**Background**
We build driverless transport vehicles for factories and warehouses. Each driven wheel has its own gearbox, and we need the brake servo motor that drives it. We will buy 5,000 a year.

**Goals**
- Torque of 6 N m continuously at standstill and 18 N m peak; 3,000 rpm and 1.5 kW rated.
- Self-cooled in air at 40 °C.
- A brake that holds at least 18 N m with the power off.
- Shaft load of 530 N radially at the middle of the spline and 170 N axially, with 15,000 hours of bearing life at 3,000 rpm.
- Protection to IP65, with gearbox oil standing against the shaft end.
- Each cable exit can be set at installation through at least 200°.
- Cost to make: no more than 450 euros.

**Constraints**
- Gearbox face to IEC 60072 FF130: 110 mm pilot bore and four M8 threads on a 130 mm circle, with the screws driven from the motor's side.
- Gearbox input: DIN 5480 spline for W14 × 0.8 × 16, 25 mm long; the shaft reaches 40 mm beyond the mounting face.
- Converter: 400 V class with a 560 V link, a 24 V brake output, and inputs for a two-pole resolver and a Pt1000.
- Vehicle cables: M23 plugs, one for power and one for signals, arriving above the motor.
- Room: body within 140 × 140 mm in section; 220 mm behind the mounting face and 200 mm high, both with capped connectors.
- Mass: no more than 9.5 kg.

The maker is a medium-sized motor builder with machining, press work, winding, welding and painting in house. Its regular suppliers cover iron and light-metal foundry work, plastics, forgings, extrusions, heat treatment, circuit boards and catalogue drive parts.

---

**What the wheel asks of the shaft**

The radial load sits at the middle of the spline, 27.5 mm in front of the mounting face. With the front bearing's middle 26.5 mm behind that face and the rear one's at 147, the overhang is 54 and the span 120.5. The front bearing then carries 530 × (1 + 54/120.5) = 768 N, and the rear one 238 N. An outward pull of 170 N adds to the 80 N of the spring that preloads the rear bearing, so the front one also sees 250 N axially, an equivalent load of about 0.92 kN.

A slim 6005, rated near 11.9 kN, would last about 12,000 h at 3,000 rpm, which is too short. A 6205, rated 14 kN, gives (14/0.92)³ million turns, or about 19,500 h. I take the 6205 as the fixed bearing and a 6204 that floats at the rear.

**A core between four gearbox screws**

The M8 screws lie 65 mm from the axis and need room for a socket behind the flange, say 9.5 mm in radius. A plain round body would have to stay inside radius 55.5, which leaves a core of about 100 mm. I prefer a cross-shaped section, 126 mm over its arms, with the screws in its recessed corners. It is scooped to the socket's full size only in front of the core, and so takes a core of 115 mm. For the same torque the round motor's core would grow from 50 to 50 × (115/100)² = 66 mm. That would use nearly all the permitted length, and a third more sheets and magnet length would go against the cost aim.

At a mean gap radius of 33.5 mm and 50 mm of length, 6 N m needs a shear stress of 6/(2π × 0.0335² × 0.05) = 17 kPa in the gap. That is reasonable without a fan. I expect 6.2 N m at 4.4 A and 19 N m at 15 A, both still to be tested.

**Winding outside the motor**

A distributed winding runs smoothly, but its long heads make heat and no torque, and inserting it costs labour. I choose twelve tooth coils facing eight poles. The bobbins' cheeks reach only 9 mm beyond each end of the core.

To wind the coils on a spindle I split each lamination into a twelve-tooth star and a yoke ring. The wound bobbins slide on to the teeth from outside, and the warm yoke closes over them. Bridges 0.6 mm thick hold the star together at the bore; they saturate, so little flux leaks through. Stamped M400-50A, 0.5 mm thick, suits the 200 Hz field.

Each coil has 64 turns of 0.75 mm wire and loses 0.36 Ω × 4.4² = 7 W when cold, so twelve lose 84 W, and about 125 W at 145 °C. At a true standstill one phase can carry √2 × 4.4 = 6.2 A, and its four coils then lose twice as much each. As I expect 145 °C even with the loss shared evenly, that would probably take them past the 155 °C of class F. So before release either the core must grow, or the buyer must accept a converter limit of about 6.2/√2 = 4.4 N m for lasting torque at rest. The brake adds 19 W. I expect the housing near 100 °C and the winding near 145 °C in 40 °C air, to be tested. So the wire is class F and the bobbins are moulded in PPS-GF40. A ring-shaped circuit board joins the coils in star, in place of hand splicing.

A housing at 100 °C burns a hand that touches it, and nothing on the motor prevents that: this need is missed. Before release the vehicle needs a guard of open mesh, well clear of the motor: it will cost some cooling, and the winding has only 10 K left to the 155 °C of class F. The permitted section leaves just 7 mm round the body, so the guard has to be fixed to the vehicle. Its distance, its openings and the room for the turning connectors must be worked out with the vehicle's designers; the model below doesn't have it.

Heat also loosens the stator. The core is 0.1 mm oversize in its aluminium housing, but 80 K of warming opens the fit by 11 × 10⁻⁶ × 115 × 80 = 0.10 mm. The shrink therefore only centres the core, on two lands. Between them lies a band 22 mm long, filled with epoxy cured at 130 °C. At 18 N m it carries 18,000/(57.5 × π × 115 × 22) = 0.04 MPa.

**A rotor that hardly cogs**

Sixteen neodymium magnets lie in two rows on stamped sheets. Eight poles and twelve teeth cog every 15°, so the rows are offset by 7.5°. The magnet seats are turned 3.75° against the keyway, and the rear half of the stack lies face down. One die makes both halves.

At 3,000 rpm an 11.4 g magnet pulls outward with about 35 N, or 0.07 MPa on its glue. A glass bandage 0.4 mm thick guards against a bad bond. It leaves a running gap of 0.6 mm. Turned aluminium end plates and rings hold its edges.

**The brake goes in front**

A brake at the rear would have short leads. In front, its torque passes from the spline into the flange without crossing the rotor, and its four screws also clamp the front bearing's outer ring. I buy a permanent-magnet brake 92 mm across, rated 22 N m. With 4 kN in each screw and friction of 0.1 at the ring's 24 mm radius, the joint holds 4 × 4,000 × 0.1 × 0.024 = 38 N m.

The price is that its leads must pass the winding and the turning armature. They run through a bent stainless tube in the back of the yoke.

The shaft is 42CrMo4, turned, with a hardened spline and ground seats. At the 12.08 mm spline root, 22 N m gives 16 × 22,000/(π × 12.08³) = 64 MPa in torsion. Bending at the end of the spline adds 530 × 12.5 × 32/(π × 12.08³) = 38 MPa. Together that is √(38² + 3 × 64²) = 117 MPa, or about 290 with a notch factor of 2.5; quenched and tempered 42CrMo4 bears about 500 in reversed bending.

**Five castings in a row**

Iron is out: the castings weigh about 1.7 kg in aluminium and would weigh about 4.5 kg in iron, taking the motor past 11 kg. Milling from solid would cost far more than casting at 5,000 a year. An extruded section would still need its scoops, screw notches and connector pad milled. So the body is die cast in A380 and machined only at its seats, joints and holes.

One casting for the 114 mm between flange and rear shield would need 57 × tan 1.3° = 1.3 mm of draft in the bore, to be turned away into less sound metal. Three pieces keep that to about 0.5 mm and let me reach the brake during assembly. So the row is flange shield, brake housing, end ring, stator housing and rear shield, with a cover behind. The thick arms are cored out from the joint faces.

Four M5 × 65 screws clamp the front pieces to the end ring, and four M5 × 70 ties hold the rear ones. At 4 kN each, the front four alone hold 4 × 4,000 × 0.1 × 0.0625 = 100 N m by friction.

**Oil, dust and leads**

O-rings seal the body joints, the cover and the connector feet, and bonded seals lie under the brake screws. A fluoro-rubber lip seal, 30 × 45 × 7, runs on a hardened ring at 4.7 m/s with its spring toward the oil. Once it wears, oil can work toward the brake, so it presses in from the front and can be changed with the motor off the gearbox. An oiled brake could let a parked vehicle roll away without warning, so I make a test by the converter a condition of use, to which the buyer has yet to agree. At the start of every shift, on level and clear ground, it drives the motor at 18 N m against the closed brake, and takes the vehicle out of service there if the brake slips.

Straight M23 receptacles with plugs and cable bends would not fit under 200 mm. I buy angled, rotatable ones. Phases, earth and the brake pair come through one, resolver and Pt1000 through the other. The connectors' leads all end in the room under the rear cover, in keyed plugs and at an earth screw.

**Order of assembly**

The warm housing goes on the end ring and the stator is lowered in and bonded. The rear shield, its connectors already wired, is tied on. The rotor, with brake and bearings, enters from the front; its bandage rings pass the bore with 0.4 mm a side. The brake is plugged in, then brake housing and flange shield follow. The resolver is zeroed last, and the cover closes. The four rear plugs and the resolver can be serviced under the cover; the bonded stator can't be replaced alone.

**Check against the brief**

- Torque, speed, power and self-cooling: to be tested with the guard in place. A lasting 6 N m at true standstill is probably missed in the worst rotor position, and needs the longer core or the agreed limit named above. I expect about 10% torque ripple under load, the price of tooth coils.
- Brake: 22 N m by its rating, as long as no oil reaches it, but its magnets weaken with heat. That it holds 18 N m near 100 °C isn't shown: its maker must confirm it, or a stronger brake is needed.
- Shaft load: met by calculation. Bearing life: about 19,500 h by fatigue, against 15,000, but the grease's life near 100 °C has still to be worked out with the bearings' maker, and a high-temperature grease chosen if it falls short.
- IP65: to be tested, and the lip seal with oil standing against it.
- Cable exits: met, 240° each, but only with the neighbouring connector turned aside.
- Gearbox face and spline: met. Behind the end ring only about 4 mm of radius remains round each M8 axis, so the socket needs a slim extension.
- Converter and plugs: met by the bought parts; the voltage at full speed is to be tested.
- Room: met. The body is 126 mm square and 190 mm long; a capped connector turned backward reaches just under 200 mm. The height is about 178 mm.
- Mass: met on the estimate of 8.5 kg, to be weighed.
- Cost: not costed; parts, tools and labour have to be added up against the 450 euros before release. Die casting, the short core, single-die skew, spindle-wound coils and the link board serve it.

design.py (build123d, millimetres) builds the pieces and their assembly, and ends with product, the parts list, where each made piece names the folder of its shop programs. Its other words: bodies: what moves as one, the first standing still; joins: how the copies of a body hold; joints: a tree, each at 0 in the pose drawn; after: joints that move first; holds_by: the pair that keeps a setting, or hand, or load; stops: copies that meet at the end of a range; cables: drawn only; order: each copy with the way it comes from, and how far; show: about six seconds of the product at work; stands: false if it is held, hung or bolted down; mounted: what a wall, door or bench holds; part_of: the larger machine; in_place: wound, tied or threaded where it sits; carries: the load of its use; yearly: how many are made in a year; spec: the ratings, loads, sizes and flows of such a product; drives: what moves each axis; tools: tool points with their payload. Part 1 of 3:

FILE: design.py
"""Brake servo motor for the wheel drive of a mobile robot: 126 flange, eight poles, resolver, 6 N m.

The pieces are drawn about the motor's axis: z runs to the rear, y is up, and angles are as seen from the rear.
"""

import functools
import math

from build123d import *


# ---------------------------------------------------------------- frame
FRAME = 126
HALF = FRAME / 2
ARM = 40  # half the width of the section's four arms
ARM_R = 4.5
RECESS_R = 10
CROWN_R = 400  # the sides of flange and brake housing
CORNER_R = 22
SEAM = 0.5  # chamfer on each side of a joint
STOCK = 0.6  # on the machined faces of the die castings
LEAD_IN = 0.5
DRAFT = 0.7  # degrees, outside
CORE_DRAFT = 1.5  # degrees, inside
PLAY = 0.06  # in the registers, taken off the spigot

FLANGE_L, BRAKE_HOUSING_L, END_RING_L, HOUSING_L, SHIELD_L = 10, 47.5, 20, 46.5, 36
COVER_L = 30
Z_BRAKE_HOUSING = FLANGE_L  # each z is measured from the flange's face
Z_END_RING = Z_BRAKE_HOUSING + BRAKE_HOUSING_L
Z_HOUSING = Z_END_RING + END_RING_L
Z_SHIELD = Z_HOUSING + HOUSING_L
Z_COVER = Z_SHIELD + SHIELD_L

REGISTER_D, REGISTER_L = 102, 3
CORD, GLAND_W, GLAND_DEEP = 1, 1.3, 0.8  # the O-rings and their recesses
RING_STRETCH = 2  # a joint's O-ring is so much smaller than its spigot, and clings to it
DOWEL_D, DOWEL_L = 3, 8  # ISO 2338, one in each joint
FRONT_DOWEL, REAR_DOWEL = (0, -59), (ARM_R - ARM, ARM_R - HALF)  # before and behind the end ring
DOWEL_TIGHT, DOWEL_EASY, DOWEL_REAM = -0.02, 0.03, 0.2  # the holes against the pin, and the reamer's stock
DOWEL_DEEP, DOWEL_DRILLED = 4.2, 4.8
DOWEL_WIDE = 0.2  # the easy hole in the stator housing, which the core spreads

# ---------------------------------------------------------------- screws
PITCH = {3: 0.5, 4: 0.7, 5: 0.8}
CLEAR = {3: 3.4, 4: 4.5, 5: 5.5}
HEAD_D, HEAD_H, STAR_D = 8.5, 3.65, 4.5  # ISO 14580 M5, T25
SPOT_D, SPOT_DEEP = 9.5, 4.5
LONG_R, LONG_ANGLE, LONG_SCREW = 62.5, 58.7, 65  # flange to end ring
SHORT_R, SHORT_ANGLE, SHORT_SCREW = 60.5, 20.5, 16  # flange to brake housing
TIE_R, TIE_ANGLE, TIE_SCREW = 63.5, 31, 70  # end ring to rear shield
BRAKE_SCREW_R, BRAKE_SCREW, BRAKE_SCREW_SEAT = 31, 35, 9.5  # dish to brake body
CORED_D, CORED_UNDER, PIN_DRAFT = 6.6, 0.4, 2  # cast clearance holes; a cored lead is so much smaller than its drill

# ---------------------------------------------------------------- flange shield
SPIGOT_D, SPIGOT_L = 110, 3.5  # IEC 60072 FF130, j6
BOLT_R, BOLT_D, BOLT_SINK = 65, 9, 11.4
FLANGE_DRAFT = 2
DISH_RIM_R, DISH_STEP_R, DISH_FLOOR_R = 52.7, 45, 42
DISH_STEP_Z, DISH_Z = -1, 2.5
DISH_WALL = 4
NOSE_R, NOSE_MOUTH_R, NOSE_Z = 26, 24, 1.2  # the rim round the seal
SEAL_OD, SEAL_W, Z_SEAL = 45, 7, 9.5
GARTER_R, GARTER_Z, GARTER_D = 16.5, 5.2, 1.1  # the seal's spring, from its air side
FRONT_BEARING, Z_FRONT_BEARING = (25, 52, 15), 19  # 6205
HUB_R, BOSS_D, BOSS_DRAFT, RIB_T = 29.5, 14, 3, 3
FLANGE_ROOM_R, FLANGE_LAND_R, FLANGE_WEB, FLANGE_RIM, FLANGE_BOSS_D = 48.6, 53, 7, 3.4, 9  # the rear face is recessed
Z_BRAKE = Z_FRONT_BEARING + FRONT_BEARING[2]
BRAKE_PILOT = 2  # the bearing's outer ring stands out of the hub and centres the brake body
HUB_END = Z_BRAKE - BRAKE_PILOT - 0.2  # short of the brake body, which so clamps that ring
SEAL_STOP_D = 41  # the wall between seal and bearing
BONDED_SEAL = (5.7, 9, 1)  # under the head of each brake screw
BRAKE_SPOT_DEEP = BRAKE_SCREW_SEAT + BONDED_SEAL[2]

# ---------------------------------------------------------------- brake housing, end ring, stator housing
BRAKE_ARM, BRAKE_ARM_R = 38.5, 2.5
SCOOP_R, SCOOP_EDGE_R, SCOOP_L = 9.5, 2.5, 17.5  # room for a socket on the flange bolts
NOTCH_R, NOTCH_L = 7, 9  # room for the tie screws' heads
POCKET_CORNER, POCKET_BLEND, POCKET_DEEP, POCKET_WEB = 1.5, 0.6, 15, 3.5  # cored out of the arms
# pockets: radius inside, flat top, and their spans across the arm
BRAKE_POCKETS_FRONT = 53.5, 58.5, (-16.5, -3), (3, 24.5)
BRAKE_POCKETS_REAR = 53.5, 58.5, (-23, -3), (3, 24.5)
BRAKE_POCKETS_TIP, LONG_SLOT = (53.5, 58.5, (-33, -26)), 5
RING_POCKETS = 55.5, 59.5, (-23.5, -5.5), (5.5, 28)
HOUSING_POCKETS = 60, 60, (-37, -20), (20, 37)  # the tie screws run through them
SHIELD_POCKETS = 60, 59.5, (-28, -21), (21, 37)
PAD_POCKETS = 60, 60, (-28.6, -25.2), (30.5, 36.5)
RING_BORE_R, RING_STEP_Z, HEAD_ROOM_R = 48.8, 3, 53
CHANNEL_W, CHANNEL_R = (5, 6), (49.7, 56.5)  # way of the lead tube, in front of and behind the ring's step
INDEX_D, INDEX_R, INDEX_PLAY, Z_INDEX = 3, 48.4, 0.1, 57  # the brake's index pin, below; its slot takes it before any screw is in
INDEX_LUG_W, INDEX_LUG_R = 9, 46.7

# ---------------------------------------------------------------- rear shield and cover
# rows: z, half size, half width of the arms, radius of the arms' tips
SHIELD_ROWS = [(SEAM, HALF, ARM, ARM_R), (7, 62.7, 39.9, 4.7), (13, 62.2, 39.8, 5), (19, 61.4, 39.6, 5.5),
               (25, 60.2, 39.3, 6), (30, 58.6, 38.9, 6.5), (34, 56.4, 38.2, 6.5), (SHIELD_L + STOCK, 54.2, 37.2, 6.5)]
PAD_W, PAD_L, PAD_R = 78, 26.5, 5  # under the connectors
PLINTH_X, PLINTH_H = (-27.5, 30.5), 2.5  # raised, so that the feet's screws end in blind holes
PLINTH_Y = HALF + PLINTH_H
SHIELD_FLOOR, SHIELD_ROOM_R = 32.5, 3
TIP_CORE_D, TIP_CORE_AT, TIP_CORE_Z = 6, (29.5, 54), 18  # cored from the rear into each arm's tips
PAD_CORE_AT = (31.5, 53)  # the one that makes way for a screw of the power connector
REAR_BEARING, Z_REAR_BEARING = (20, 47, 14), 140  # 6204
REAR_HUB_R, SHAFT_WAY_D = 27.5, 38
WAVE_OD, WAVE_ID, WAVE_T, WAVE_HIGH = 46.6, 39.2, 0.5, 2.2  # 3.9 high when free; drawn as it sits
COVER_SEAT_D, COVER_SEAT_L = 90, 3
COVER_WALL, COVER_RIM_R, COVER_RIM_T, COVER_EDGE_R, EAR_D = 2.5, 50, 4, 5, 9.5
COVER_SCREW_R, COVER_SCREW, COVER_BOSS_D, COVER_BOSS_Z = 52, 10, 10.5, 25  # M4
EARTH_R, EARTH_ANGLE, EARTH_SCREW = 40, 106, 8  # M4, on the turned land under the cover, which is left unpainted
CLAMP_R, CLAMP_ANGLE, CLAMP_SCREW = 31.5, 90, 8  # M3, three round the resolver
WINDOW_R, WINDOWS = (30.5, 42.5), ((-6, 80), (117, 152))  # in the floor, for the leads and their plugs
HOLLOWS = (160, 198), (222, 318)  # they thin the floor between windows and cleats

# ---------------------------------------------------------------- stator
SHEET, SHEETS = 0.5, 100
STACK = SHEET * SHEETS
Z_STACK = Z_HOUSING + REGISTER_L
STATOR_D, STATOR_BORE, SHRINK = 115, 68, 0.1  # the shrink centres the core on two lands in the housing
BOND_Z, BOND_DEEP, BOND_RAMP = (13, 35), 0.1, 2  # the band between the lands takes the adhesive that holds the core in the hot housing
STACK_PLAY = 0.3  # a stack's length strays by half a sheet
BRIDGE_T, BRIDGE_ANGLE, BRIDGE_FOOT = 0.6, 1.5, 7.6  # the bridges between the teeth are thin, so that they saturate
STATOR_PIN_D, STATOR_PIN_AT = 2.5, (55.2, 300)  # ISO 2338; it clocks the core and backs up the shrink fit
PIN_NOTCH_W = 3.2  # in the yoke; it is open, so that the pin can be sighted along it as the core goes in
STATOR_LEAD_IN = 0.3, 1.2  # in the housing's rear end
TUBE_D, TUBE_WALL, TUBE_R, Z_TUBE = 3.5, 0.25, (47.6, 54.4), (31, 140)  # it carries the brake's leads past armature and winding
TUBE_BEND, TUBE_BEND_R, Z_TUBE_BEND = 30, 3 * TUBE_D, 62
TUBE_HOLE = 3.6  # through the yoke
TEETH, TOOTH_W, TOOTH_ROOT, TOOTH_END, YOKE_BORE = 12, 10, 35, 51, 100.6
TOOTH_ANGLES = [90 + 360 / TEETH * k for k in range(TEETH)]
TOOTH_TIGHT, TOOTH_PLAY, TOOTH_EDGE = 0.02, 0.2, 0.3  # the yoke shrinks on the teeth's ends; their flanks have play and a chamfer
TURNS, WIRE_D = 64, 0.75  # 0.83 over the enamel, in layers of 13, 12, 13, 12, 9 and 5
COIL_W, COIL_L, COIL_CORNER = (18.1, 24), (61, 65), (4.5, 7)  # at the inner and the outer cheek
LINER_T, LINER_L, LINER_FOLD = 0.25, 58, 3.5  # folded behind both cheeks, so that the way from wire to iron is over 4
BOBBIN_R = TOOTH_ROOT + LINER_T
BOBBIN_H, BOBBIN_WALL, BOBBIN_PLAY, CHEEK_T = 13, 1.1, 0.2, 1
BOBBIN_CROWN, BOBBIN_DRAFT = 0.5, 0.6
CHEEK_ROOT_R = 0.4  # the corner turn lies in it
CHEEK_W, CHEEK_L = (18.1, 24.5), (66, 68)  # inner and outer cheek
BLOCK_W, BLOCK_T, BLOCK_Y = 11, 3.2, (30, 35)  # on the outer cheek; it holds the coil's two pins
PIN_D, PIN_L, PIN_DEEP, PIN_TIGHT, PIN_PITCH, WRAP_L = 1.2, 10, 3.5, 0.01, 8, 2.4  # the pin grips by its knurl, which isn't drawn
PIN_Z = BOBBIN_H - CHEEK_T + BLOCK_T / 2
POST_D, POST_Y, PEG_D, PEG_L, TONGUE_W = 3, 38.5, 2, 4.5, 4  # the board lies on posts and tongues, and finds the pegs before the pins
BOARD_D, BOARD_BORE, BOARD_T, PIN_HOLE, PEG_HOLE, WIRE_HOLE = 102, 62, 1.6, 1.6, 2.3, 0.9
Z_BOARD = Z_STACK + STACK / 2 + POST_Y
WIRE_PAD_R, WIRE_PAD_PITCH, SENSOR_PAD_ANGLE = 33.2, 2.2, 165  # the brake's leads and the sensor's legs
SENSOR_D, SENSOR_L, SENSOR_R, SENSOR_COIL = 3, 7, 38.6, 3  # it lies along the turns on that coil's rear head
LEG_D, LEG_SLEEVE_D, LEG_BEND_R = 0.6, 1.4, 1  # the sleeves part the sensor's legs from the winding
HEAD_SLOPE = (COIL_L[1] - COIL_L[0]) / 2 / (BOBBIN_H - 2 * CHEEK_T)
Z_SENSOR = Z_STACK + (STACK + COIL_L[0]) / 2 + (SENSOR_R - BOBBIN_R - CHEEK_T) * HEAD_SLOPE + SENSOR_D / 2 * math.hypot(1, HEAD_SLOPE)
SENSOR_ANGLE = TOOTH_ANGLES[SENSOR_COIL]

# ---------------------------------------------------------------- plugs
# Each has its poles and their pitch, its depth, the heights of socket and plug, the socket's solder tails, and its radius and angle.
PHASE_PLUG = dict(poles=3, pitch=5.7, deep=7.4, high=12, top=22, tail=1.3, at=(35.3, 15))
FEED_PLUG = dict(poles=2, pitch=3, deep=4.6, high=10, top=20, tail=0.7, at=(35.3, 45))  # the brake's 24 V, on to the board
SENSOR_PLUG = FEED_PLUG | dict(at=(35.3, 135))
BRAKE_PLUG = dict(poles=2, pitch=2, deep=4, high=6, top=11, tail=0, at=(41, 62))
RESOLVER_PLUG = BRAKE_PLUG | dict(poles=6, at=(27.2, 165))
BOARD_PLUGS = PHASE_PLUG, FEED_PLUG, SENSOR_PLUG
SOCKET_WALL, SOCKET_FLOOR, PLUG_PLAY, TAIL_PLAY, BARB, LATCH_W, LATCH_T = 0.7, 1.5, 0.1, 0.3, 0.5, 3, 0.8

# ---------------------------------------------------------------- rotor
POLES, MAGNET_ROWS, MAGNET_W, MAGNET_L, MAGNET_SEAT, MAGNET_D = 8, 2, 21, 24.7, 29.5, 66
MAGNET_PLAY = 0.2
SKEW = 180 / math.lcm(POLES, TEETH)  # between the two rows: half a period of the cogging, which so cancels
ROTOR_D, ROTOR_SEAT_D = 64, 30
ROD_R, ROD_SCREW, ROD_HOLE = 23, 60, 4.2  # four M4 tie screws
PLATE_T, PLATE_L, PLATE_RIM_D, PLATE_CUP_D = 3, 8, 64.6, 60
BANDAGE_T, RING_D, RING_L, RING_LIP, RING_SHRINK = 0.4, 67.2, 5, 1, 0.1
KEY_W, KEY_H, KEY_DEEP, KEY_HUB = 8, 7, 4, 3.3  # DIN 6885 A
ROTOR_KEY, BRAKE_KEY = 50, 20

# ---------------------------------------------------------------- shaft
SHAFT_OUT, NECK_D, NECK_L = 40, 15.5, 4.7
SPLINE_M, SPLINE_TEETH, SPLINE_D, SPLINE_L = 0.8, 16, 13.84, 25  # DIN 5480 W14 x 0.8 x 16 x 8h
SPLINE_ANGLE, SPLINE_SHIFT, SPLINE_ROOT, SPLINE_THIN = 30, 0.2, 12.08, 0.03  # the same standard; the teeth are thinned into their tolerance
RUN_OUT_R = 10  # the gaps fade out behind their full length
CENTRE_SINK, CENTRE_THREAD, CENTRE_DEEP = 7.7, 12.5, 17  # DIN 332 D, M5
RACE_D, RACE_L, RACE_EDGE_R = 30, 17, 1  # the hardened ring under the seal
COLLAR_D, Z_COLLAR = 36, 70
ABUTMENT_D, RESOLVER_BORE, TAIL_SINK = 26, 17, 5
SEAT_OVER, ROTOR_OVER, RACE_UNDER = 0.01, 0.03, 0.03  # k5 under the bearings, the core's press, the race's glue
RELIEF_W, RELIEF_DEEP = 2, 0.3  # beside the ground seats
FRONT_CLIP = dict(groove=23.9, slot=1.3, t=1.2, lug=4.4, back=3)  # DIN 471 25 x 1.2
REAR_CLIP = dict(groove=28.6, slot=1.6, t=1.5, lug=5, back=3.5)  # DIN 471 30 x 1.5
Z_ROTOR_NUTS = Z_STACK + STACK + PLATE_T
Z_REAR_CLIP = Z_ROTOR_NUTS + STACK_PLAY
Z_BRAKE_KEY, Z_ROTOR_KEY = 55, Z_STACK + STACK / 2

# ---------------------------------------------------------------- brake and resolver
BRAKE_D, BRAKE_L, BRAKE_BORE, BRAKE_GAP, ARMATURE_T, BRAKE_HUB_D = 92, 26, 42, 0.3, 5, 38
BRAKE_THREAD, ARMATURE_D, PILOT_PLAY = 12, 89, 0.03
BRAKE_FLAT = 45  # on top, under the lead tube
RESOLVER_D, RESOLVER_L, RESOLVER_RIM_D, RESOLVER_ROTOR_D, RESOLVER_GAP = 52.4, 24, 57, 32, 0.3  # size 21
RESOLVER_SOCKET_Z = 6.5
CLEAT_D, CLEAT_T, CLEAT_HEEL = 9, 2.5, 0.5  # the resolver's rim stands proud of its seat by the heel's height
GRIP_L, GRIP_DEEP = 10, 0.5  # the tolerance ring's groove
Z_SHAFT_END = Z_COVER + RESOLVER_L
Z_GRIP = Z_COVER + (RESOLVER_L - GRIP_L) / 2

# ---------------------------------------------------------------- connectors, M23 x 1
SWIVEL_Z = 13.5  # on the rear shield
PORT_D, PORT_DEEP = 16, 16.5
POWER = dict(x=17.5, foot_t=7.5, collar=4.5, screw=12, turned=-15, stops=(-210, 30), cap_out=6.5, pins=6, pin_d=2)
SIGNAL = dict(x=-12.5, foot_t=3.5, collar=1, screw=8, turned=0, stops=(-30, 210), cap_out=1, pins=12, pin_d=1)
FOOT_L, FOOT_R = 25, 3.5
FOOT_PITCH, FOOT_BORE, FOOT_PILOT = 19.8, 13, 2
SWIVEL_D, SWIVEL_L, STOP_D = 16, 10, 2
SNAP_WIRE, SNAP_Z = 1, 6.5  # the ring that keeps the elbow on its foot
ELBOW_NECK_D, ELBOW_H, ELBOW_TOP, ELBOW_L, ELBOW_ROOM = 20, 24, 12, 28, 17
LID_Y, LID_T, LID_SCREW_Y = -8, 0.4, 7  # the lid stands proud behind its seam
SIDE_RIB, SIDE_RIB_Y = (0.3, 1.5, 8), -12  # height, width and length
# rows: distance behind the swivel, half width, half height
ELBOW_ROWS = [(-ELBOW_L, 13, 13), (-20, 13, 13), (-12, 13, 13), (-4, 12.6, 13.2), (3, 11, 13.6), (8, 8.4, 14), (11.5, 5, 13.4)]
THREAD_D, SLEEVE_BORE = 23, 20
SLEEVE_ROOT_D, SLEEVE_ROOT_L, INSERT_L, CAP_DEEP = 22, 5, 10, 22
CAP_D, CAP_L, CAP_HEAD_D, CAP_HEAD_L, CAP_FLAT, CAP_RIBS = 25.4, 25, 28, 7, 12.8, 30
CAP_DISH_D, CAP_DISH_DEEP, CAP_DIMPLE_D, CAP_DIMPLE_AT = 18, 0.3, 1.6, (10.7, 120)
FOOT_RING = (17, 1)  # the O-ring under each foot

LABEL, Z_LABEL, STICKER_D, Z_STICKER, FOIL = (40, 27), 96, 20, 20, 0.15


# ================================================================ sketches and tools that several pieces share
def tan(degrees):
    return math.tan(math.radians(degrees))


def polar(r, angle):
    return r * math.cos(math.radians(angle)), r * math.sin(math.radians(angle))


def circle_of(r, angle, count=4):
    return [polar(r, angle + 360 / count * k) for k in range(count)]


def abreast(r, angle, pitch, count=2):
    """Points in a row across a radius, anticlockwise."""
    return [tuple(Vector(r, (k - (count - 1) / 2) * pitch).rotate(Axis.Z, angle))[:2] for k in range(count)]


def on(z, points):
    return [(x, y, z) for x, y in points]


def half_section(*points):
    """The face to revolve, from (radius, z)."""
    with BuildSketch(Plane.XZ) as section:
        Polygon(*points, align=None)
    return section.sketch


def bored(points):
    """All that lies inside a lathe contour."""
    return half_section((0, points[0][1]), *points, (0, points[-1][1]))


def turned_off(points, beyond):
    """All that lies outside a lathe contour, out to the z beyond it."""
    return half_section((points[0][0], beyond), *points, (FRAME, points[-1][1]), (FRAME, beyond))


def drill_point(d, angle=140):
    return d / 2 / tan(angle / 2)


def tapped_hole(d, thread, deep, way=1):
    """A blind tapped hole with a countersunk mouth, from z = 0 along way."""
    r, core = d / 2, (d - PITCH[d]) / 2
    points = [(0, 0), (r + 0.3, 0), (r, 0.3), (r, thread), (core, thread), (core, deep), (0, deep + drill_point(2 * core))]
    with BuildPart() as hole:
        revolve(half_section(*[(a, way * b) for a, b in points]), Axis.Z)
    return hole.part


def dowel_hole(way=1, d=DOWEL_D, tight=None, easy=DOWEL_EASY):
    """Reamed, from z = 0 along way; tight in a front face and easy in a rear one, unless told."""
    r, core = (d + (DOWEL_TIGHT if tight or way > 0 else easy)) / 2, (d - DOWEL_REAM) / 2
    points = [(0, 0), (r + 0.3, 0), (r, 0.3), (r, DOWEL_DEEP), (core, DOWEL_DEEP), (core, DOWEL_DRILLED), (0, DOWEL_DRILLED + drill_point(2 * core))]
    with BuildPart() as hole:
        revolve(half_section(*[(a, way * b) for a, b in points]), Axis.Z)
    return hole.part


def cored_hole(d, length, angle=1):
    """A through hole that two tapered pins leave; d is its size at the faces."""
    waist, mouth = d / 2 - length / 2 * tan(angle), d / 2 + STOCK * tan(angle)
    with BuildPart() as hole:
        revolve(bored([(mouth, -STOCK), (waist, length / 2), (mouth, length + STOCK)]), Axis.Z)
    return hole.part


def mouth(d, z, way):
    """The contour of a register's mouth at z, going in along way: the O-ring's recess and a lead-in."""
    r = d / 2
    return [(r + GLAND_W, z), (r + GLAND_W, z + way * GLAND_DEEP), (r + 0.3, z + way * GLAND_DEEP), (r, z + way * (GLAND_DEEP + 0.3))]


def spigot(d, inside, z, way, length=REGISTER_L):
    """The lathe contour of a spigot that stands on the face at z, from its bore outward."""
    r, tip = (d - PLAY) / 2, z + way * length
    return [(inside, tip), (r - LEAD_IN, tip), (r, tip - way * LEAD_IN), (r, z)]


def cross(half=HALF, arm=ARM, tip=ARM_R):
    """The body's section: a square with recessed corners."""
    with BuildSketch() as section:
        Rectangle(2 * half, 2 * arm)
        Rectangle(2 * arm, 2 * half)
        fillet(section.vertices().sort_by_distance((0, 0))[:4], RECESS_R)
        fillet(section.vertices().sort_by_distance((0, 0))[-8:], tip)
    return section.sketch


def crowned_square(inset=0):
    with BuildSketch() as section:
        with BuildLine():
            side = (CROWN_R - HALF) / 2
            corner = math.sqrt((CROWN_R - inset) ** 2 / 2 - side**2) - side
            points = circle_of(corner * math.sqrt(2), 45)
            for a, top, b in zip(points, circle_of(HALF - inset, 90), points[1:] + points[:1]):
                ThreePointArc(a, top, b)
        make_face()
        fillet(section.vertices(), CORNER_R - inset)
    return section.sketch


def scooped_cross():
    """The brake housing's section: crowned arms, scooped round the flange bolts."""
    with BuildSketch() as section:
        add(cross(FRAME, BRAKE_ARM))
        add(crowned_square(), mode=Mode.INTERSECT)
        fillet(section.vertices().sort_by_distance((0, 0))[-8:], BRAKE_ARM_R)
        with PolarLocations(BOLT_R, 4, 45):
            Circle(SCOOP_R, mode=Mode.SUBTRACT)
        centres = [Vector(p) for p in circle_of(BOLT_R, 45)]
        fillet([v for v in section.vertices() if any(abs((Vector(v) - c).length - SCOOP_R) < 1e-3 for c in centres)], SCOOP_EDGE_R)
    return section.sketch


def tapered(section, wide, narrow, angle, blend=0):
    """The section at z = wide, drawn in by the draft angle toward z = narrow, where its edges may be rounded."""
    prisms = []
    for face in section.faces():
        neutral = Plane((0, 0, wide), z_dir=(0, 0, narrow - wide))
        with BuildPart() as prism:
            extrude(face.moved(Location((0, 0, wide - face.center().Z))), amount=abs(narrow - wide), dir=neutral.z_dir)
            draft(prism.faces().sort_by(Axis.Z)[1:-1], neutral, angle)
            if blend:
                fillet(prism.faces().sort_by(Axis.Z)[-1 if narrow > wide else 0].edges(), blend)
        prisms += prism.part.solids()
    return prisms[0] if len(prisms) == 1 else Part(prisms)


def pins(points, d, start, end, angle=PIN_DRAFT):
    """Core pins, d across at z = start, that taper toward z = end."""
    with BuildSketch() as circles:
        with Locations(*points):
            Circle(d / 2)
    return tapered(circles.sketch, start, end, angle)


def tap_leads(points, size, start, end):
    return pins(points, size - PITCH[size] - CORED_UNDER, start, end, CORE_DRAFT)


def arm_pockets(inside, top, *spans, arms=(0, 90, 180, 270), dowel=False):
    with BuildSketch() as arm:
        for left, right in spans:
            with Locations((left, 0)):
                Rectangle(right - left, top, align=Align.MIN)
        Circle(inside, mode=Mode.SUBTRACT)
        if dowel:
            with Locations(-Vector(REAR_DOWEL)):
                Circle(DOWEL_D / 2 + 2, mode=Mode.SUBTRACT)
        fillet(arm.vertices(), POCKET_CORNER)
    with BuildSketch() as pockets:
        for angle in arms:
            add(arm.sketch.rotate(Axis.Z, angle))
    return pockets.sketch


def drafted_body(section, length):
    """The outside of a housing as cast: widest at its rear, with a chamfer and stock at each end."""
    with BuildPart() as body:
        add(tapered(section, length - SEAM, SEAM, DRAFT))
        add(tapered(body.faces().sort_by(Axis.Z)[0], SEAM, -STOCK, 45))
        add(tapered(section, length - SEAM, length + STOCK, 45))
    return body.part


def slab(z0, z1):
    return Solid.make_box(2 * FRAME, 2 * FRAME, z1 - z0, Plane((-FRAME, -FRAME, z0)))


# ================================================================ flange shield
FLANGE_FRONT = [(DISH_RIM_R - 2, -SPIGOT_L), (SPIGOT_D / 2 - LEAD_IN, -SPIGOT_L), (SPIGOT_D / 2, LEAD_IN - SPIGOT_L), (SPIGOT_D / 2, 0)]
FLANGE_REAR = spigot(REGISTER_D, FLANGE_ROOM_R - 1, FLANGE_L, 1)
SEAL_BORE = [(NOSE_MOUTH_R, NOSE_Z), (SEAL_OD / 2, NOSE_Z + 3), (SEAL_OD / 2, Z_SEAL + SEAL_W)]
FLANGE_BORE = [(FRONT_BEARING[1] / 2 + LEAD_IN, HUB_END), (FRONT_BEARING[1] / 2, HUB_END - LEAD_IN), (FRONT_BEARING[1] / 2, Z_FRONT_BEARING),
               (SEAL_STOP_D / 2, Z_FRONT_BEARING), (SEAL_STOP_D / 2, Z_SEAL)]
FLANGE_CORE_Z = Z_SEAL + SEAL_W - STOCK  # where the die's two cores meet
FLANGE_SCREWS, BRAKE_SCREWS = circle_of(LONG_R, LONG_ANGLE) + circle_of(SHORT_R, SHORT_ANGLE), circle_of(BRAKE_SCREW_R, 0)


def flange_recess():
    with BuildSketch() as recess:
        add(crowned_square(FLANGE_RIM))
        Circle(FLANGE_LAND_R, mode=Mode.SUBTRACT)
        for r, angle, d in (LONG_R, LONG_ANGLE, FLANGE_BOSS_D), (SHORT_R, SHORT_ANGLE, FLANGE_BOSS_D), (-FRONT_DOWEL[1], 0, DOWEL_D + 3):
            with PolarLocations(r + d / 2, 4, angle):
                SlotCenterToCenter(d, d, mode=Mode.SUBTRACT)
    return recess.sketch


def flange_ribs():
    """From the hub to the rim, behind the dish."""
    with BuildPart() as ribs:
        with BuildSketch():
            with PolarLocations((HUB_R + FLANGE_ROOM_R) / 2, 4, 45):
                Rectangle(FLANGE_ROOM_R - HUB_R + 3, RIB_T)
        extrude(amount=FLANGE_L, taper=CORE_DRAFT)
        revolve(bored([(DISH_STEP_R + 1, 0), (DISH_FLOOR_R, DISH_Z + 1)]), Axis.Z, mode=Mode.SUBTRACT)
    return ribs.part


@functools.cache
def flange_casting():
    floor, end, lip = DISH_Z + DISH_WALL, HUB_END + STOCK, FLANGE_L + REGISTER_L + STOCK
    seal, seat, back = SEAL_OD / 2 - STOCK, FRONT_BEARING[1] / 2 - STOCK, FLANGE_L + STOCK
    stop = SEAL_STOP_D / 2 - STOCK
    bore = [(seal - 0.15, FLANGE_CORE_Z), (stop, FLANGE_CORE_Z), (stop + 0.2, Z_FRONT_BEARING + STOCK), (seat - 0.2, Z_FRONT_BEARING + STOCK), (seat + 0.2, end)]
    with BuildPart() as casting:
        extrude(Pos(0, 0, -STOCK) * crowned_square(), amount=FLANGE_L + 2 * STOCK, taper=FLANGE_DRAFT)
        Cylinder(FLANGE_ROOM_R + 2, 4 * FLANGE_L, mode=Mode.SUBTRACT)
        with BuildSketch(Plane.XZ) as dish:  # spigot, dish, seal rim, bearing hub and register
            rim = DISH_RIM_R + STOCK * (DISH_RIM_R - DISH_STEP_R) / (SPIGOT_L + DISH_STEP_Z)
            brow, gutter = (DISH_FLOOR_R + 1, floor), (FLANGE_ROOM_R - 0.4, 0)
            Polygon((SPIGOT_D / 2 + STOCK + 0.2, -STOCK), (SPIGOT_D / 2 + STOCK, -SPIGOT_L - STOCK), (rim, -SPIGOT_L - STOCK),
                    (DISH_STEP_R, DISH_STEP_Z), (DISH_FLOOR_R, DISH_Z), (NOSE_R, DISH_Z), (NOSE_R - 0.7, NOSE_Z), (seal + 0.3, NOSE_Z), *bore,
                    (HUB_R - 0.7, end), (HUB_R, floor), brow, gutter, (FLANGE_ROOM_R, lip),
                    (REGISTER_D / 2 + STOCK, lip), (REGISTER_D / 2 + STOCK + 0.2, back), align=None)
            blends = {(DISH_STEP_R, DISH_STEP_Z): 5, (DISH_FLOOR_R, DISH_Z): 1.5, (NOSE_R - 0.7, NOSE_Z): 0.8, (HUB_R, floor): 1, brow: 3, gutter: 1.2}
            for corner, radius in blends.items():
                fillet(dish.vertices().sort_by_distance(corner)[0], radius)
        revolve(axis=Axis.Z)
        add(pins(BRAKE_SCREWS, BOSS_D, floor - 1, end, BOSS_DRAFT))
        add(flange_ribs())
        revolve(bored(bore), Axis.Z, mode=Mode.SUBTRACT)
        add(tapered(flange_recess(), back, FLANGE_WEB, 5), mode=Mode.SUBTRACT)
        add(pins(circle_of(BOLT_R, 45), BOLT_D - CORED_UNDER, FLANGE_WEB, -STOCK), mode=Mode.SUBTRACT)
        for points, face, seat_z, rear in (FLANGE_SCREWS, -STOCK, SPOT_DEEP, back), (BRAKE_SCREWS, DISH_Z, BRAKE_SPOT_DEEP, end):
            add(pins(points, SPOT_D - CORED_UNDER, face, seat_z - STOCK), mode=Mode.SUBTRACT)
            add(pins(points, CLEAR[5] - CORED_UNDER, rear, seat_z - STOCK, CORE_DRAFT), mode=Mode.SUBTRACT)
    return casting.part


def make_flange_shield():
    with BuildPart() as shield:
        add(flange_casting())
        revolve(turned_off(FLANGE_FRONT, -2 * SPIGOT_L), Axis.Z, mode=Mode.SUBTRACT)
        revolve(turned_off(FLANGE_REAR, Z_FRONT_BEARING), Axis.Z, mode=Mode.SUBTRACT)
        split(bisect_by=Plane.XY.offset(HUB_END), keep=Keep.BOTTOM)
        revolve(bored(FLANGE_BORE), Axis.Z, mode=Mode.SUBTRACT)
        revolve(bored(SEAL_BORE), Axis.Z, mode=Mode.SUBTRACT)
        with Locations(Plane.XY.reverse()):
            with PolarLocations(BOLT_R, 4, 45):
                CounterSinkHole(BOLT_D / 2, BOLT_SINK / 2, counter_sink_angle=90)
        with Locations(*[Location((x, y, 0), (180, 0, 0)) for x, y in FLANGE_SCREWS]):
            CounterBoreHole(CLEAR[5] / 2, SPOT_D / 2, SPOT_DEEP)
        with Locations(*[Location((x, y, 0), (180, 0, 0)) for x, y in BRAKE_SCREWS]):
            CounterBoreHole(CLEAR[5] / 2, SPOT_D / 2, BRAKE_SPOT_DEEP)
        with Locations((*FRONT_DOWEL, FLANGE_L)):
            add(dowel_hole(-1), mode=Mode.SUBTRACT)
    return shield.part


# ================================================================ brake housing
BRAKE_HOUSING_BORE = mouth(REGISTER_D, 0, 1) + mouth(REGISTER_D, BRAKE_HOUSING_L, -1)[::-1]
SHORT_THREAD = (12.5, 15)  # thread and drilled depth


def long_screw_slots(width=CORED_D):
    with BuildSketch() as slots:
        with PolarLocations(LONG_R - LONG_SLOT / 2, 4, LONG_ANGLE):
            SlotCenterToCenter(LONG_SLOT, width)
    return slots.sketch


@functools.cache
def brake_housing_casting():
    with BuildPart() as casting:
        add(drafted_body(scooped_cross(), BRAKE_HOUSING_L))
        add(cored_hole(REGISTER_D - STOCK, BRAKE_HOUSING_L, 1.3), mode=Mode.SUBTRACT)
        for face, side in (-STOCK, -1), (BRAKE_HOUSING_L + STOCK, 1):
            add(tapered(long_screw_slots(), face, BRAKE_HOUSING_L / 2, CORE_DRAFT), mode=Mode.SUBTRACT)
            add(tapered(arm_pockets(*BRAKE_POCKETS_TIP), face, (BRAKE_HOUSING_L + side * POCKET_WEB) / 2, CORE_DRAFT, POCKET_BLEND), mode=Mode.SUBTRACT)
        add(tapered(arm_pockets(*BRAKE_POCKETS_FRONT), -STOCK, POCKET_DEEP, PIN_DRAFT, POCKET_BLEND), mode=Mode.SUBTRACT)
        add(tapered(arm_pockets(*BRAKE_POCKETS_REAR), BRAKE_HOUSING_L + STOCK, POCKET_DEEP + POCKET_WEB, CORE_DRAFT, POCKET_BLEND), mode=Mode.SUBTRACT)
        add(tap_leads(circle_of(SHORT_R, SHORT_ANGLE), 5, -STOCK, SHORT_THREAD[1]), mode=Mode.SUBTRACT)
    return casting.part


def make_brake_housing():
    with BuildPart() as housing:
        add(brake_housing_casting())
        add(slab(0, BRAKE_HOUSING_L), mode=Mode.INTERSECT)
        revolve(bored(BRAKE_HOUSING_BORE), Axis.Z, mode=Mode.SUBTRACT)
        with Locations(*circle_of(SHORT_R, SHORT_ANGLE)):
            add(tapped_hole(5, *SHORT_THREAD), mode=Mode.SUBTRACT)
        with Locations(FRONT_DOWEL):
            add(dowel_hole(), mode=Mode.SUBTRACT)
        with Locations((*FRONT_DOWEL, BRAKE_HOUSING_L)):
            add(dowel_hole(-1), mode=Mode.SUBTRACT)
    return housing.part


# ================================================================ end ring
RING_FRONT = spigot(REGISTER_D, RING_BORE_R - 3, 0, -1)
RING_REAR = spigot(STATOR_D, HEAD_ROOM_R - 1, END_RING_L, 1)
LONG_THREAD = (13.5, 16)


@functools.cache
def end_ring_casting():
    front, rear = -REGISTER_L - STOCK, END_RING_L + REGISTER_L + STOCK
    with BuildPart() as casting:
        add(drafted_body(cross(), END_RING_L))
        revolve(bored([(REGISTER_D / 2 + STOCK, front), (REGISTER_D / 2 + STOCK + 0.2, -STOCK)]), Axis.Z)
        revolve(bored([(STATOR_D / 2 + STOCK + 0.2, END_RING_L + STOCK), (STATOR_D / 2 + STOCK, rear)]), Axis.Z)
        revolve(bored([(RING_BORE_R + 0.3, front), (RING_BORE_R, RING_STEP_Z - 1), (HEAD_ROOM_R - 1.7, RING_STEP_Z), (HEAD_ROOM_R - 0.6, RING_STEP_Z + 1), (HEAD_ROOM_R, rear)]), Axis.Z, mode=Mode.SUBTRACT)
        with BuildSketch(mode=Mode.PRIVATE) as lug:
            with Locations((0, -INDEX_LUG_R)):
                RectangleRounded(INDEX_LUG_W, 4, 1.5, align=(Align.CENTER, Align.MAX))
        add(tapered(lug.sketch, RING_STEP_Z - 1, front, CORE_DRAFT))
        with BuildSketch(mode=Mode.PRIVATE) as tube_way:
            with Locations((0, CHANNEL_R[0])):
                RectangleRounded(CHANNEL_W[0], 6, 1.5, align=(Align.CENTER, Align.MAX))
        add(tapered(tube_way.sketch, front, RING_STEP_Z, CORE_DRAFT), mode=Mode.SUBTRACT)
        with BuildSketch(mode=Mode.PRIVATE) as scoops:
            with PolarLocations(BOLT_R, 4, 45):
                Circle(SCOOP_R)
        add(tapered(scoops.sketch, -STOCK, SCOOP_L, CORE_DRAFT, 1), mode=Mode.SUBTRACT)
        with BuildSketch(mode=Mode.PRIVATE) as notches:
            with PolarLocations(0, 4):
                with Locations(Vector(polar(TIE_R, TIE_ANGLE)) - Vector(NOTCH_R, NOTCH_R)):
                    RectangleRounded(4 * NOTCH_R, 3 * NOTCH_R, NOTCH_R, align=Align.MIN)
        add(tapered(notches.sketch, -STOCK, NOTCH_L, CORE_DRAFT, 1), mode=Mode.SUBTRACT)
        with BuildSketch(mode=Mode.PRIVATE) as channels:  # the lead tube climbs through the upper one to the yoke's hole
            with PolarLocations(CHANNEL_R[1], 4):
                RectangleRounded(12, CHANNEL_W[1], 2, align=(Align.MAX, Align.CENTER))
        add(tapered(channels.sketch, rear, RING_STEP_Z + 2.5, CORE_DRAFT, 1), mode=Mode.SUBTRACT)
        add(tapered(arm_pockets(*RING_POCKETS), -STOCK, END_RING_L - POCKET_WEB, PIN_DRAFT, POCKET_BLEND), mode=Mode.SUBTRACT)
        add(tap_leads(circle_of(LONG_R, LONG_ANGLE), 5, -STOCK, LONG_THREAD[1]), mode=Mode.SUBTRACT)
        add(pins(circle_of(TIE_R, TIE_ANGLE), CORED_D, END_RING_L + STOCK, NOTCH_L), mode=Mode.SUBTRACT)
    return casting.part


def make_end_ring():
    with BuildPart() as ring:
        add(end_ring_casting())
        revolve(turned_off(RING_FRONT, -2 * REGISTER_L), Axis.Z, mode=Mode.SUBTRACT)
        revolve(turned_off(RING_REAR, END_RING_L + 2 * REGISTER_L), Axis.Z, mode=Mode.SUBTRACT)
        with Locations(*circle_of(LONG_R, LONG_ANGLE)):
            add(tapped_hole(5, *LONG_THREAD), mode=Mode.SUBTRACT)
        with Locations(FRONT_DOWEL):
            add(dowel_hole(), mode=Mode.SUBTRACT)
        with Locations((*REAR_DOWEL, END_RING_L)):
            add(dowel_hole(-1), mode=Mode.SUBTRACT)
        with Locations((*polar(*STATOR_PIN_AT), END_RING_L + REGISTER_L)):
            add(dowel_hole(-1, STATOR_PIN_D, tight=True), mode=Mode.SUBTRACT)
        with BuildSketch(Plane.XY.offset(RING_STEP_Z)):  # the index pin's slot
            SlotCenterPoint((0, 5 - INDEX_R), (0, -INDEX_R), INDEX_D + INDEX_PLAY)
        extrude(amount=-RING_STEP_Z - REGISTER_L, mode=Mode.SUBTRACT)
    return ring.part


# ================================================================ stator housing
BOND_BAND = [(STATOR_D / 2, BOND_Z[0] - BOND_RAMP), *[(STATOR_D / 2 + BOND_DEEP, z) for z in BOND_Z], (STATOR_D / 2, BOND_Z[1] + BOND_RAMP)]
HOUSING_BORE = mouth(STATOR_D, 0, 1) + BOND_BAND + [(STATOR_D / 2, HOUSING_L - STATOR_LEAD_IN[1]), (STATOR_D / 2 + STATOR_LEAD_IN[0], HOUSING_L)]


@functools.cache
def stator_housing_casting():
    with BuildPart() as casting:
        add(drafted_body(cross(), HOUSING_L))
        add(cored_hole(STATOR_D - STOCK, HOUSING_L, 1.3), mode=Mode.SUBTRACT)
        for face in -STOCK, HOUSING_L + STOCK:
            add(tapered(arm_pockets(*HOUSING_POCKETS, dowel=True), face, HOUSING_L / 2, CORE_DRAFT), mode=Mode.SUBTRACT)
    return casting.part


def make_stator_housing():
    with BuildPart() as housing:
        add(stator_housing_casting())
        add(slab(0, HOUSING_L), mode=Mode.INTERSECT)
        revolve(bored(HOUSING_BORE), Axis.Z, mode=Mode.SUBTRACT)
        with Locations(REAR_DOWEL):
            add(dowel_hole(), mode=Mode.SUBTRACT)
        with Locations((*REAR_DOWEL, HOUSING_L)):
            add(dowel_hole(-1, easy=DOWEL_WIDE), mode=Mode.SUBTRACT)
    return housing.part


# ================================================================ rear shield
SHIELD_SEAT_D, SHIELD_SEAT_L = STATOR_D + SHRINK + PLAY, Z_STACK + STACK + STACK_PLAY - Z_SHIELD  # it is centred on the stator's core
HUB_Z = Z_REAR_BEARING - Z_SHIELD
SPRING_FLOOR = HUB_Z + REAR_BEARING[2] + WAVE_HIGH
FLOAT_D = REAR_BEARING[1] + 0.02  # the outer ring slides
SHIELD_MOUTH = mouth(SHIELD_SEAT_D, 0, 1) + [(SHIELD_SEAT_D / 2, SHIELD_SEAT_L)]
SHIELD_BORE = [(FLOAT_D / 2 + LEAD_IN, HUB_Z), (FLOAT_D / 2, HUB_Z + LEAD_IN), (FLOAT_D / 2, SPRING_FLOOR)]
SHIELD_REAR = spigot(COVER_SEAT_D, RESOLVER_RIM_D / 2 - 1, SHIELD_L, 1, COVER_SEAT_L)
RESOLVER_SEAT = [(RESOLVER_RIM_D / 2 + 0.3, SHIELD_L + COVER_SEAT_L), (RESOLVER_RIM_D / 2 + PLAY / 2, SHIELD_L + COVER_SEAT_L - 0.3), (RESOLVER_RIM_D / 2 + PLAY / 2, SHIELD_L)]
TIE_THREAD, COVER_THREAD, FOOT_THREAD = (14, 15.5), (7.2, 8.5), (5.4, 6.2)
SHIELD_CORE_Z = 34  # where the die's two cores meet


def foot_holes(connector):
    return [(connector["x"] + a * FOOT_PITCH / 2, SWIVEL_Z + b * FOOT_PITCH / 2) for a in (-1, 1) for b in (-1, 1)]


FOOT_HOLES = foot_holes(POWER) + foot_holes(SIGNAL)
CLAMP_SCREWS, COVER_SCREWS = circle_of(CLAMP_R, CLAMP_ANGLE, 3), circle_of(COVER_SCREW_R, 45)


def on_pad(points):
    return [Location((x, PLINTH_Y, z), (-90, 0, 0)) for x, z in points]


def shield_room():
    """The winding's room round the bearing hub, the bearing's seat and the resolver's, as cast."""
    room, end, seat = STATOR_D / 2 - STOCK, SHIELD_L + COVER_SEAT_L + STOCK, REAR_BEARING[1] / 2 - STOCK
    wall = room - SHIELD_FLOOR * tan(CORE_DRAFT)
    with BuildPart() as inside:
        with BuildSketch(Plane.XZ) as section:
            Polygon((0, -STOCK), (room + 0.2, -STOCK), (wall, SHIELD_FLOOR), (REAR_HUB_R + 0.7, SHIELD_FLOOR), (REAR_HUB_R, HUB_Z - STOCK),
                    (seat + 0.2, HUB_Z - STOCK), (seat - 0.2, SPRING_FLOOR - STOCK), (SHAFT_WAY_D / 2 + 0.2, SPRING_FLOOR - STOCK), (SHAFT_WAY_D / 2, SHIELD_CORE_Z),
                    (SHAFT_WAY_D / 2 + 0.2, SHIELD_L + STOCK), (RESOLVER_RIM_D / 2 - STOCK - 0.2, SHIELD_L + STOCK), (RESOLVER_RIM_D / 2 - STOCK, end), (0, end), align=None)
            fillet(section.vertices().sort_by_distance((wall, SHIELD_FLOOR))[0], SHIELD_ROOM_R)
            fillet(section.vertices().sort_by_distance((REAR_HUB_R, SHIELD_FLOOR))[0], 1.5)
        revolve(axis=Axis.Z)
    return inside.part


def floor_sectors(spans):
    with BuildSketch() as sectors:
        for start, end in spans:
            with BuildLine():
                inner, outer = (CenterArc((0, 0), r, start, end - start) for r in WINDOW_R)
                Line(inner @ 0, outer @ 0)
                Line(inner @ 1, outer @ 1)
            make_face()
        fillet(sectors.vertices(), 2)
    return sectors.sketch


def slide_cores():
    """The connectors' ports and the leads of their screws' holes, which a slide forms from above."""
    top = PLINTH_Y + STOCK
    ports = pins([(c["x"], -SWIVEL_Z) for c in (POWER, SIGNAL)], PORT_D - CORED_UNDER, top, PLINTH_Y - PORT_DEEP)
    leads = pins([(x, -z) for x, z in FOOT_HOLES], 3 - PITCH[3], top, top - 5.5)
    return (ports + leads).rotate(Axis.X, -90)


@functools.cache
def rear_shield_casting():
    end = SHIELD_L + COVER_SEAT_L + STOCK
    with BuildPart() as casting:
        loft([Pos(0, 0, z) * cross(*sizes).face() for z, *sizes in SHIELD_ROWS])
        add(tapered(cross(), SEAM, -STOCK, 45))
        with BuildSketch(Plane.XY.offset(SEAM)):  # the connectors' pad
            with Locations((0, HALF)):
                RectangleRounded(PAD_W, 16, PAD_R, align=(Align.CENTER, Align.MAX))
        extrude(amount=PAD_L - SEAM, taper=DRAFT)
        with BuildSketch(Plane((sum(PLINTH_X) / 2, HALF - 1, SWIVEL_Z), x_dir=(1, 0, 0), z_dir=(0, 1, 0))):
            RectangleRounded(PLINTH_X[1] - PLINTH_X[0], FOOT_L + 0.6, FOOT_R)
        extrude(amount=1 + PLINTH_H + STOCK, taper=BOSS_DRAFT)
        revolve(bored([(COVER_SEAT_D / 2 + STOCK + 0.2, SHIELD_L + STOCK), (COVER_SEAT_D / 2 + STOCK, end)]), Axis.Z)
        add(shield_room(), mode=Mode.SUBTRACT)
        add(tapered(floor_sectors(WINDOWS), end, SHIELD_FLOOR, CORE_DRAFT), mode=Mode.SUBTRACT)
        add(tapered(floor_sectors(HOLLOWS), end, SHIELD_L, CORE_DRAFT, POCKET_BLEND), mode=Mode.SUBTRACT)
        with BuildSketch(mode=Mode.PRIVATE) as bosses:  # for the cover's screws; they run into the wall
            with PolarLocations(COVER_SCREW_R + COVER_BOSS_D / 2, 4, 45):
                SlotCenterToCenter(COVER_BOSS_D, COVER_BOSS_D)
            Circle(STATOR_D / 2, mode=Mode.INTERSECT)
        add(tapered(bosses.sketch, SHIELD_FLOOR + 1, COVER_BOSS_Z, BOSS_DRAFT))
        add(tap_leads(COVER_SCREWS, 4, SHIELD_L + STOCK, SHIELD_L - COVER_THREAD[0]), mode=Mode.SUBTRACT)
        add(tap_leads(circle_of(TIE_R, TIE_ANGLE), 5, -STOCK, TIE_THREAD[1]), mode=Mode.SUBTRACT)
        add(tapered(arm_pockets(*SHIELD_POCKETS, arms=(90, 180, 270), dowel=True), -STOCK, POCKET_DEEP, PIN_DRAFT, POCKET_BLEND), mode=Mode.SUBTRACT)
        add(tapered(arm_pockets(*PAD_POCKETS, arms=(0,)), -STOCK, POCKET_DEEP, PIN_DRAFT, POCKET_BLEND), mode=Mode.SUBTRACT)
        add(slide_cores(), mode=Mode.SUBTRACT)
        tips = [tuple(Vector(side * TIP_CORE_AT[0], TIP_CORE_AT[1]).rotate(Axis.Z, a))[:2] for a in range(0, 360, 90) for side in (1, -1)]
        add(pins([PAD_CORE_AT, *tips[1:]], TIP_CORE_D, SHIELD_L + STOCK, TIP_CORE_Z), mode=Mode.SUBTRACT)
    return casting.part

def make_rear_shield():
    with BuildPart() as shield:
        add(rear_shield_casting())
        split(bisect_by=Plane.XY)
        revolve(bored(SHIELD_MOUTH), Axis.Z, mode=Mode.SUBTRACT)
        revolve(bored([(REAR_HUB_R + 2, HUB_Z - 2), (REAR_HUB_R + 2, HUB_Z)] + SHIELD_BORE), Axis.Z, mode=Mode.SUBTRACT)
        revolve(turned_off(SHIELD_REAR, SHIELD_L + 2 * COVER_SEAT_L), Axis.Z, mode=Mode.SUBTRACT)
        revolve(bored(RESOLVER_SEAT), Axis.Z, mode=Mode.SUBTRACT)
        with Locations((0, PLINTH_Y, 0)):
            Box(FRAME, 4, FRAME, align=(Align.CENTER, Align.MIN, Align.CENTER), mode=Mode.SUBTRACT)
        with Locations(*circle_of(TIE_R, TIE_ANGLE)):
            add(tapped_hole(5, *TIE_THREAD), mode=Mode.SUBTRACT)
        with Locations(*on(SHIELD_L, COVER_SCREWS)):
            add(tapped_hole(4, *COVER_THREAD, way=-1), mode=Mode.SUBTRACT)
        with Locations(*on(SHIELD_L + COVER_SEAT_L, CLAMP_SCREWS)):
            CounterSinkHole(3 / 2, 3 / 2 + 0.3, 10, 90)
        with Locations((*polar(EARTH_R, EARTH_ANGLE), SHIELD_L + COVER_SEAT_L)):
            CounterSinkHole(4 / 2, 4 / 2 + 0.3, 10, 90)
        with Locations(*on_pad([(c["x"], SWIVEL_Z) for c in (POWER, SIGNAL)])):
            CounterSinkHole(PORT_D / 2, PORT_D / 2 + 0.3, PORT_DEEP, 90)
        with Locations(*on_pad(FOOT_HOLES)):
            add(tapped_hole(3, *FOOT_THREAD, way=-1), mode=Mode.SUBTRACT)
        with Locations(REAR_DOWEL):
            add(dowel_hole(), mode=Mode.SUBTRACT)
    return shield.part


# ================================================================ rear cover
COVER_BORE = mouth(COVER_SEAT_D, 0, 1) + [(COVER_SEAT_D / 2, COVER_SEAT_L + 1)]


@functools.cache
def rear_cover_casting():
    inside = COVER_SEAT_D / 2 - STOCK / 2
    with BuildPart() as casting:
        with BuildSketch(Plane.XY.offset(-STOCK)) as rim:
            Circle(COVER_RIM_R)
            with PolarLocations(COVER_SCREW_R - EAR_D / 2, 4, 45):
                SlotCenterToCenter(EAR_D, EAR_D)
            fillet([v for v in rim.vertices() if abs(Vector(v).length - COVER_RIM_R) < 0.01], 2)
        extrude(amount=COVER_RIM_T + STOCK, taper=3)
        with BuildSketch(Plane.XY.offset(COVER_RIM_T)):
            Circle(inside + COVER_WALL)
        extrude(amount=COVER_L - COVER_RIM_T, taper=CORE_DRAFT)
        fillet(casting.edges().group_by(Axis.Z)[-1], COVER_EDGE_R)
        fillet(casting.faces().filter_by(Plane.XY).sort_by(Axis.Z)[1].inner_wires()[0].edges(), 1)
        with BuildSketch(Plane.XZ) as room:
            top = COVER_L - COVER_WALL
            Polygon((0, -STOCK), (inside + 0.1, -STOCK), (inside - top * tan(CORE_DRAFT), top), (0, top), align=None)
            fillet(room.vertices().sort_by_distance((inside, top))[0], COVER_EDGE_R - COVER_WALL)
        revolve(axis=Axis.Z, mode=Mode.SUBTRACT)
        with Locations(*on(COVER_RIM_T / 2, COVER_SCREWS)):
            Cone(CLEAR[4] / 2, CLEAR[4] / 2 + 0.25, COVER_RIM_T + 2 * STOCK, mode=Mode.SUBTRACT)
    return casting.part


def make_rear_cover():
    with BuildPart() as cover:
        add(rear_cover_casting())
        split(bisect_by=Plane.XY)
        revolve(bored(COVER_BORE), Axis.Z, mode=Mode.SUBTRACT)
    return cover.part


# ================================================================ shaft; z = 0 at its shoulder, which is flush with the flange
FRONT_SEAT_R, ROTOR_SEAT_R, REAR_SEAT_R = (FRONT_BEARING[0] + SEAT_OVER) / 2, (ROTOR_SEAT_D + ROTOR_OVER) / 2, (REAR_BEARING[0] + SEAT_OVER) / 2
RACE_SEAT_R, Z_FRONT_CLIP = (FRONT_BEARING[0] - RACE_UNDER) / 2, Z_FRONT_BEARING - FRONT_CLIP["slot"]
Z_ROTOR_SEAT, Z_ROTOR_SEAT_END = Z_STACK - PLATE_T, Z_REAR_CLIP + 4
SHAFT_FRONT = [(SPLINE_D / 2 - 1, -SHAFT_OUT), (SPLINE_D / 2, 1 - SHAFT_OUT), (SPLINE_D / 2, -NECK_L - 0.8), (NECK_D / 2, -NECK_L), (NECK_D / 2, 0),
               (RACE_SEAT_R - LEAD_IN, 0), (RACE_SEAT_R, LEAD_IN), (RACE_SEAT_R, Z_FRONT_CLIP), (FRONT_SEAT_R, Z_FRONT_BEARING),
               (FRONT_SEAT_R, Z_COLLAR), (COLLAR_D / 2 - LEAD_IN, Z_COLLAR), (COLLAR_D / 2, Z_COLLAR + LEAD_IN)]
SHAFT_REAR = [(RESOLVER_BORE / 2 - 1, Z_SHAFT_END), (RESOLVER_BORE / 2 - 0.02, Z_SHAFT_END - 1), (RESOLVER_BORE / 2 - 0.02, Z_COVER),
              (REAR_SEAT_R - LEAD_IN, Z_COVER), (REAR_SEAT_R, Z_COVER - 1), (REAR_SEAT_R, Z_REAR_BEARING),
              (ABUTMENT_D / 2, Z_REAR_BEARING), (ABUTMENT_D / 2, Z_ROTOR_SEAT_END), (ROTOR_SEAT_R - LEAD_IN, Z_ROTOR_SEAT_END), (ROTOR_SEAT_R, Z_ROTOR_SEAT_END - 1),
              (ROTOR_SEAT_R, Z_ROTOR_SEAT), (COLLAR_D / 2 - LEAD_IN, Z_ROTOR_SEAT), (COLLAR_D / 2, Z_ROTOR_SEAT - LEAD_IN)]
NECK_FILLET = 1
# grooves: diameter, first z, width
FRONT_GROOVES = [(FRONT_CLIP["groove"], Z_FRONT_CLIP, FRONT_CLIP["slot"]), (FRONT_BEARING[0] - 2 * RELIEF_DEEP, Z_COLLAR - RELIEF_W, RELIEF_W)]
REAR_GROOVES = [(RESOLVER_BORE - 2 * GRIP_DEEP, Z_GRIP, GRIP_L), (REAR_BEARING[0] - 2 * RELIEF_DEEP, Z_REAR_BEARING, RELIEF_W),
                (REAR_CLIP["groove"], Z_REAR_CLIP, REAR_CLIP["slot"]), (ROTOR_SEAT_D - 2 * RELIEF_DEEP, Z_ROTOR_SEAT, RELIEF_W)]
# keyways: diameter of the seat, z of the middle, length
KEYWAYS = [(FRONT_BEARING[0], Z_BRAKE_KEY, BRAKE_KEY), (ROTOR_SEAT_D, Z_ROTOR_KEY, ROTOR_KEY)]


def spline_flank(r):
    """The point at that radius on the upper involute of a gap that lies on +x."""
    pitch_r, angle = SPLINE_M * SPLINE_TEETH / 2, math.radians(SPLINE_ANGLE)
    thick = SPLINE_M * (math.pi / 2 + 2 * SPLINE_SHIFT * math.tan(angle)) - SPLINE_THIN
    roll = math.acos(pitch_r * math.cos(angle) / r)
    return polar(r, 180 / SPLINE_TEETH - math.degrees(thick / 2 / pitch_r + math.tan(angle) - angle - math.tan(roll) + roll))


def spline_gap():
    """One gap, on +x, with its run-out."""
    flank = [spline_flank(r) for r in (SPLINE_ROOT / 2, SPLINE_M * (SPLINE_TEETH / 2 + SPLINE_SHIFT), SPLINE_D / 2 + 0.1)]
    end = SPLINE_L - SHAFT_OUT
    with BuildPart() as gap:
        with BuildSketch(Plane.XY.offset(end)) as section:
            with BuildLine():
                flanks = [ThreePointArc(*[(x, side * y) for x, y in flank]) for side in (1, -1)]
                Line(flanks[0] @ 0, flanks[1] @ 0)
                Line(flanks[0] @ 1, flanks[1] @ 1)
            make_face()
        extrude(amount=SPLINE_L, dir=(0, 0, -1))
        revolve(section.sketch, Axis((SPLINE_ROOT / 2 + RUN_OUT_R, 0, end), (0, 1, 0)), 27)
    return gap.part


def make_shaft():
    with BuildPart() as shaft:
        with BuildSketch(Plane.XZ) as section:
            Polygon((0, -SHAFT_OUT), *SHAFT_FRONT, *SHAFT_REAR[::-1], (0, Z_SHAFT_END), align=None)
            fillet(section.vertices().sort_by_distance((NECK_D / 2, 0))[0], NECK_FILLET)
            for d, z, width in FRONT_GROOVES + REAR_GROOVES:
                with Locations((d / 2, z)):
                    Rectangle(COLLAR_D, width, align=Align.MIN, mode=Mode.SUBTRACT)
        revolve(axis=Axis.Z)
        with PolarLocations(0, SPLINE_TEETH, 180 / SPLINE_TEETH):
            add(spline_gap(), mode=Mode.SUBTRACT)
        with Locations((0, 0, -SHAFT_OUT)):
            add(tapped_hole(5, CENTRE_THREAD, CENTRE_DEEP), mode=Mode.SUBTRACT)
        revolve(half_section((0, -SHAFT_OUT), (CENTRE_SINK / 2, -SHAFT_OUT), (0, CENTRE_SINK / 2 / tan(30) - SHAFT_OUT)), Axis.Z, mode=Mode.SUBTRACT)
        revolve(half_section((0, Z_SHAFT_END), (TAIL_SINK / 2, Z_SHAFT_END), (0, Z_SHAFT_END - TAIL_SINK / 2 / tan(30))), Axis.Z, mode=Mode.SUBTRACT)
        for d, z, length in KEYWAYS:
            with BuildSketch(Plane((d / 2 - KEY_DEEP, 0, z), x_dir=(0, 0, 1), z_dir=(1, 0, 0))):
                SlotOverall(length, KEY_W)
            extrude(amount=KEY_H, mode=Mode.SUBTRACT)
    return shaft.part
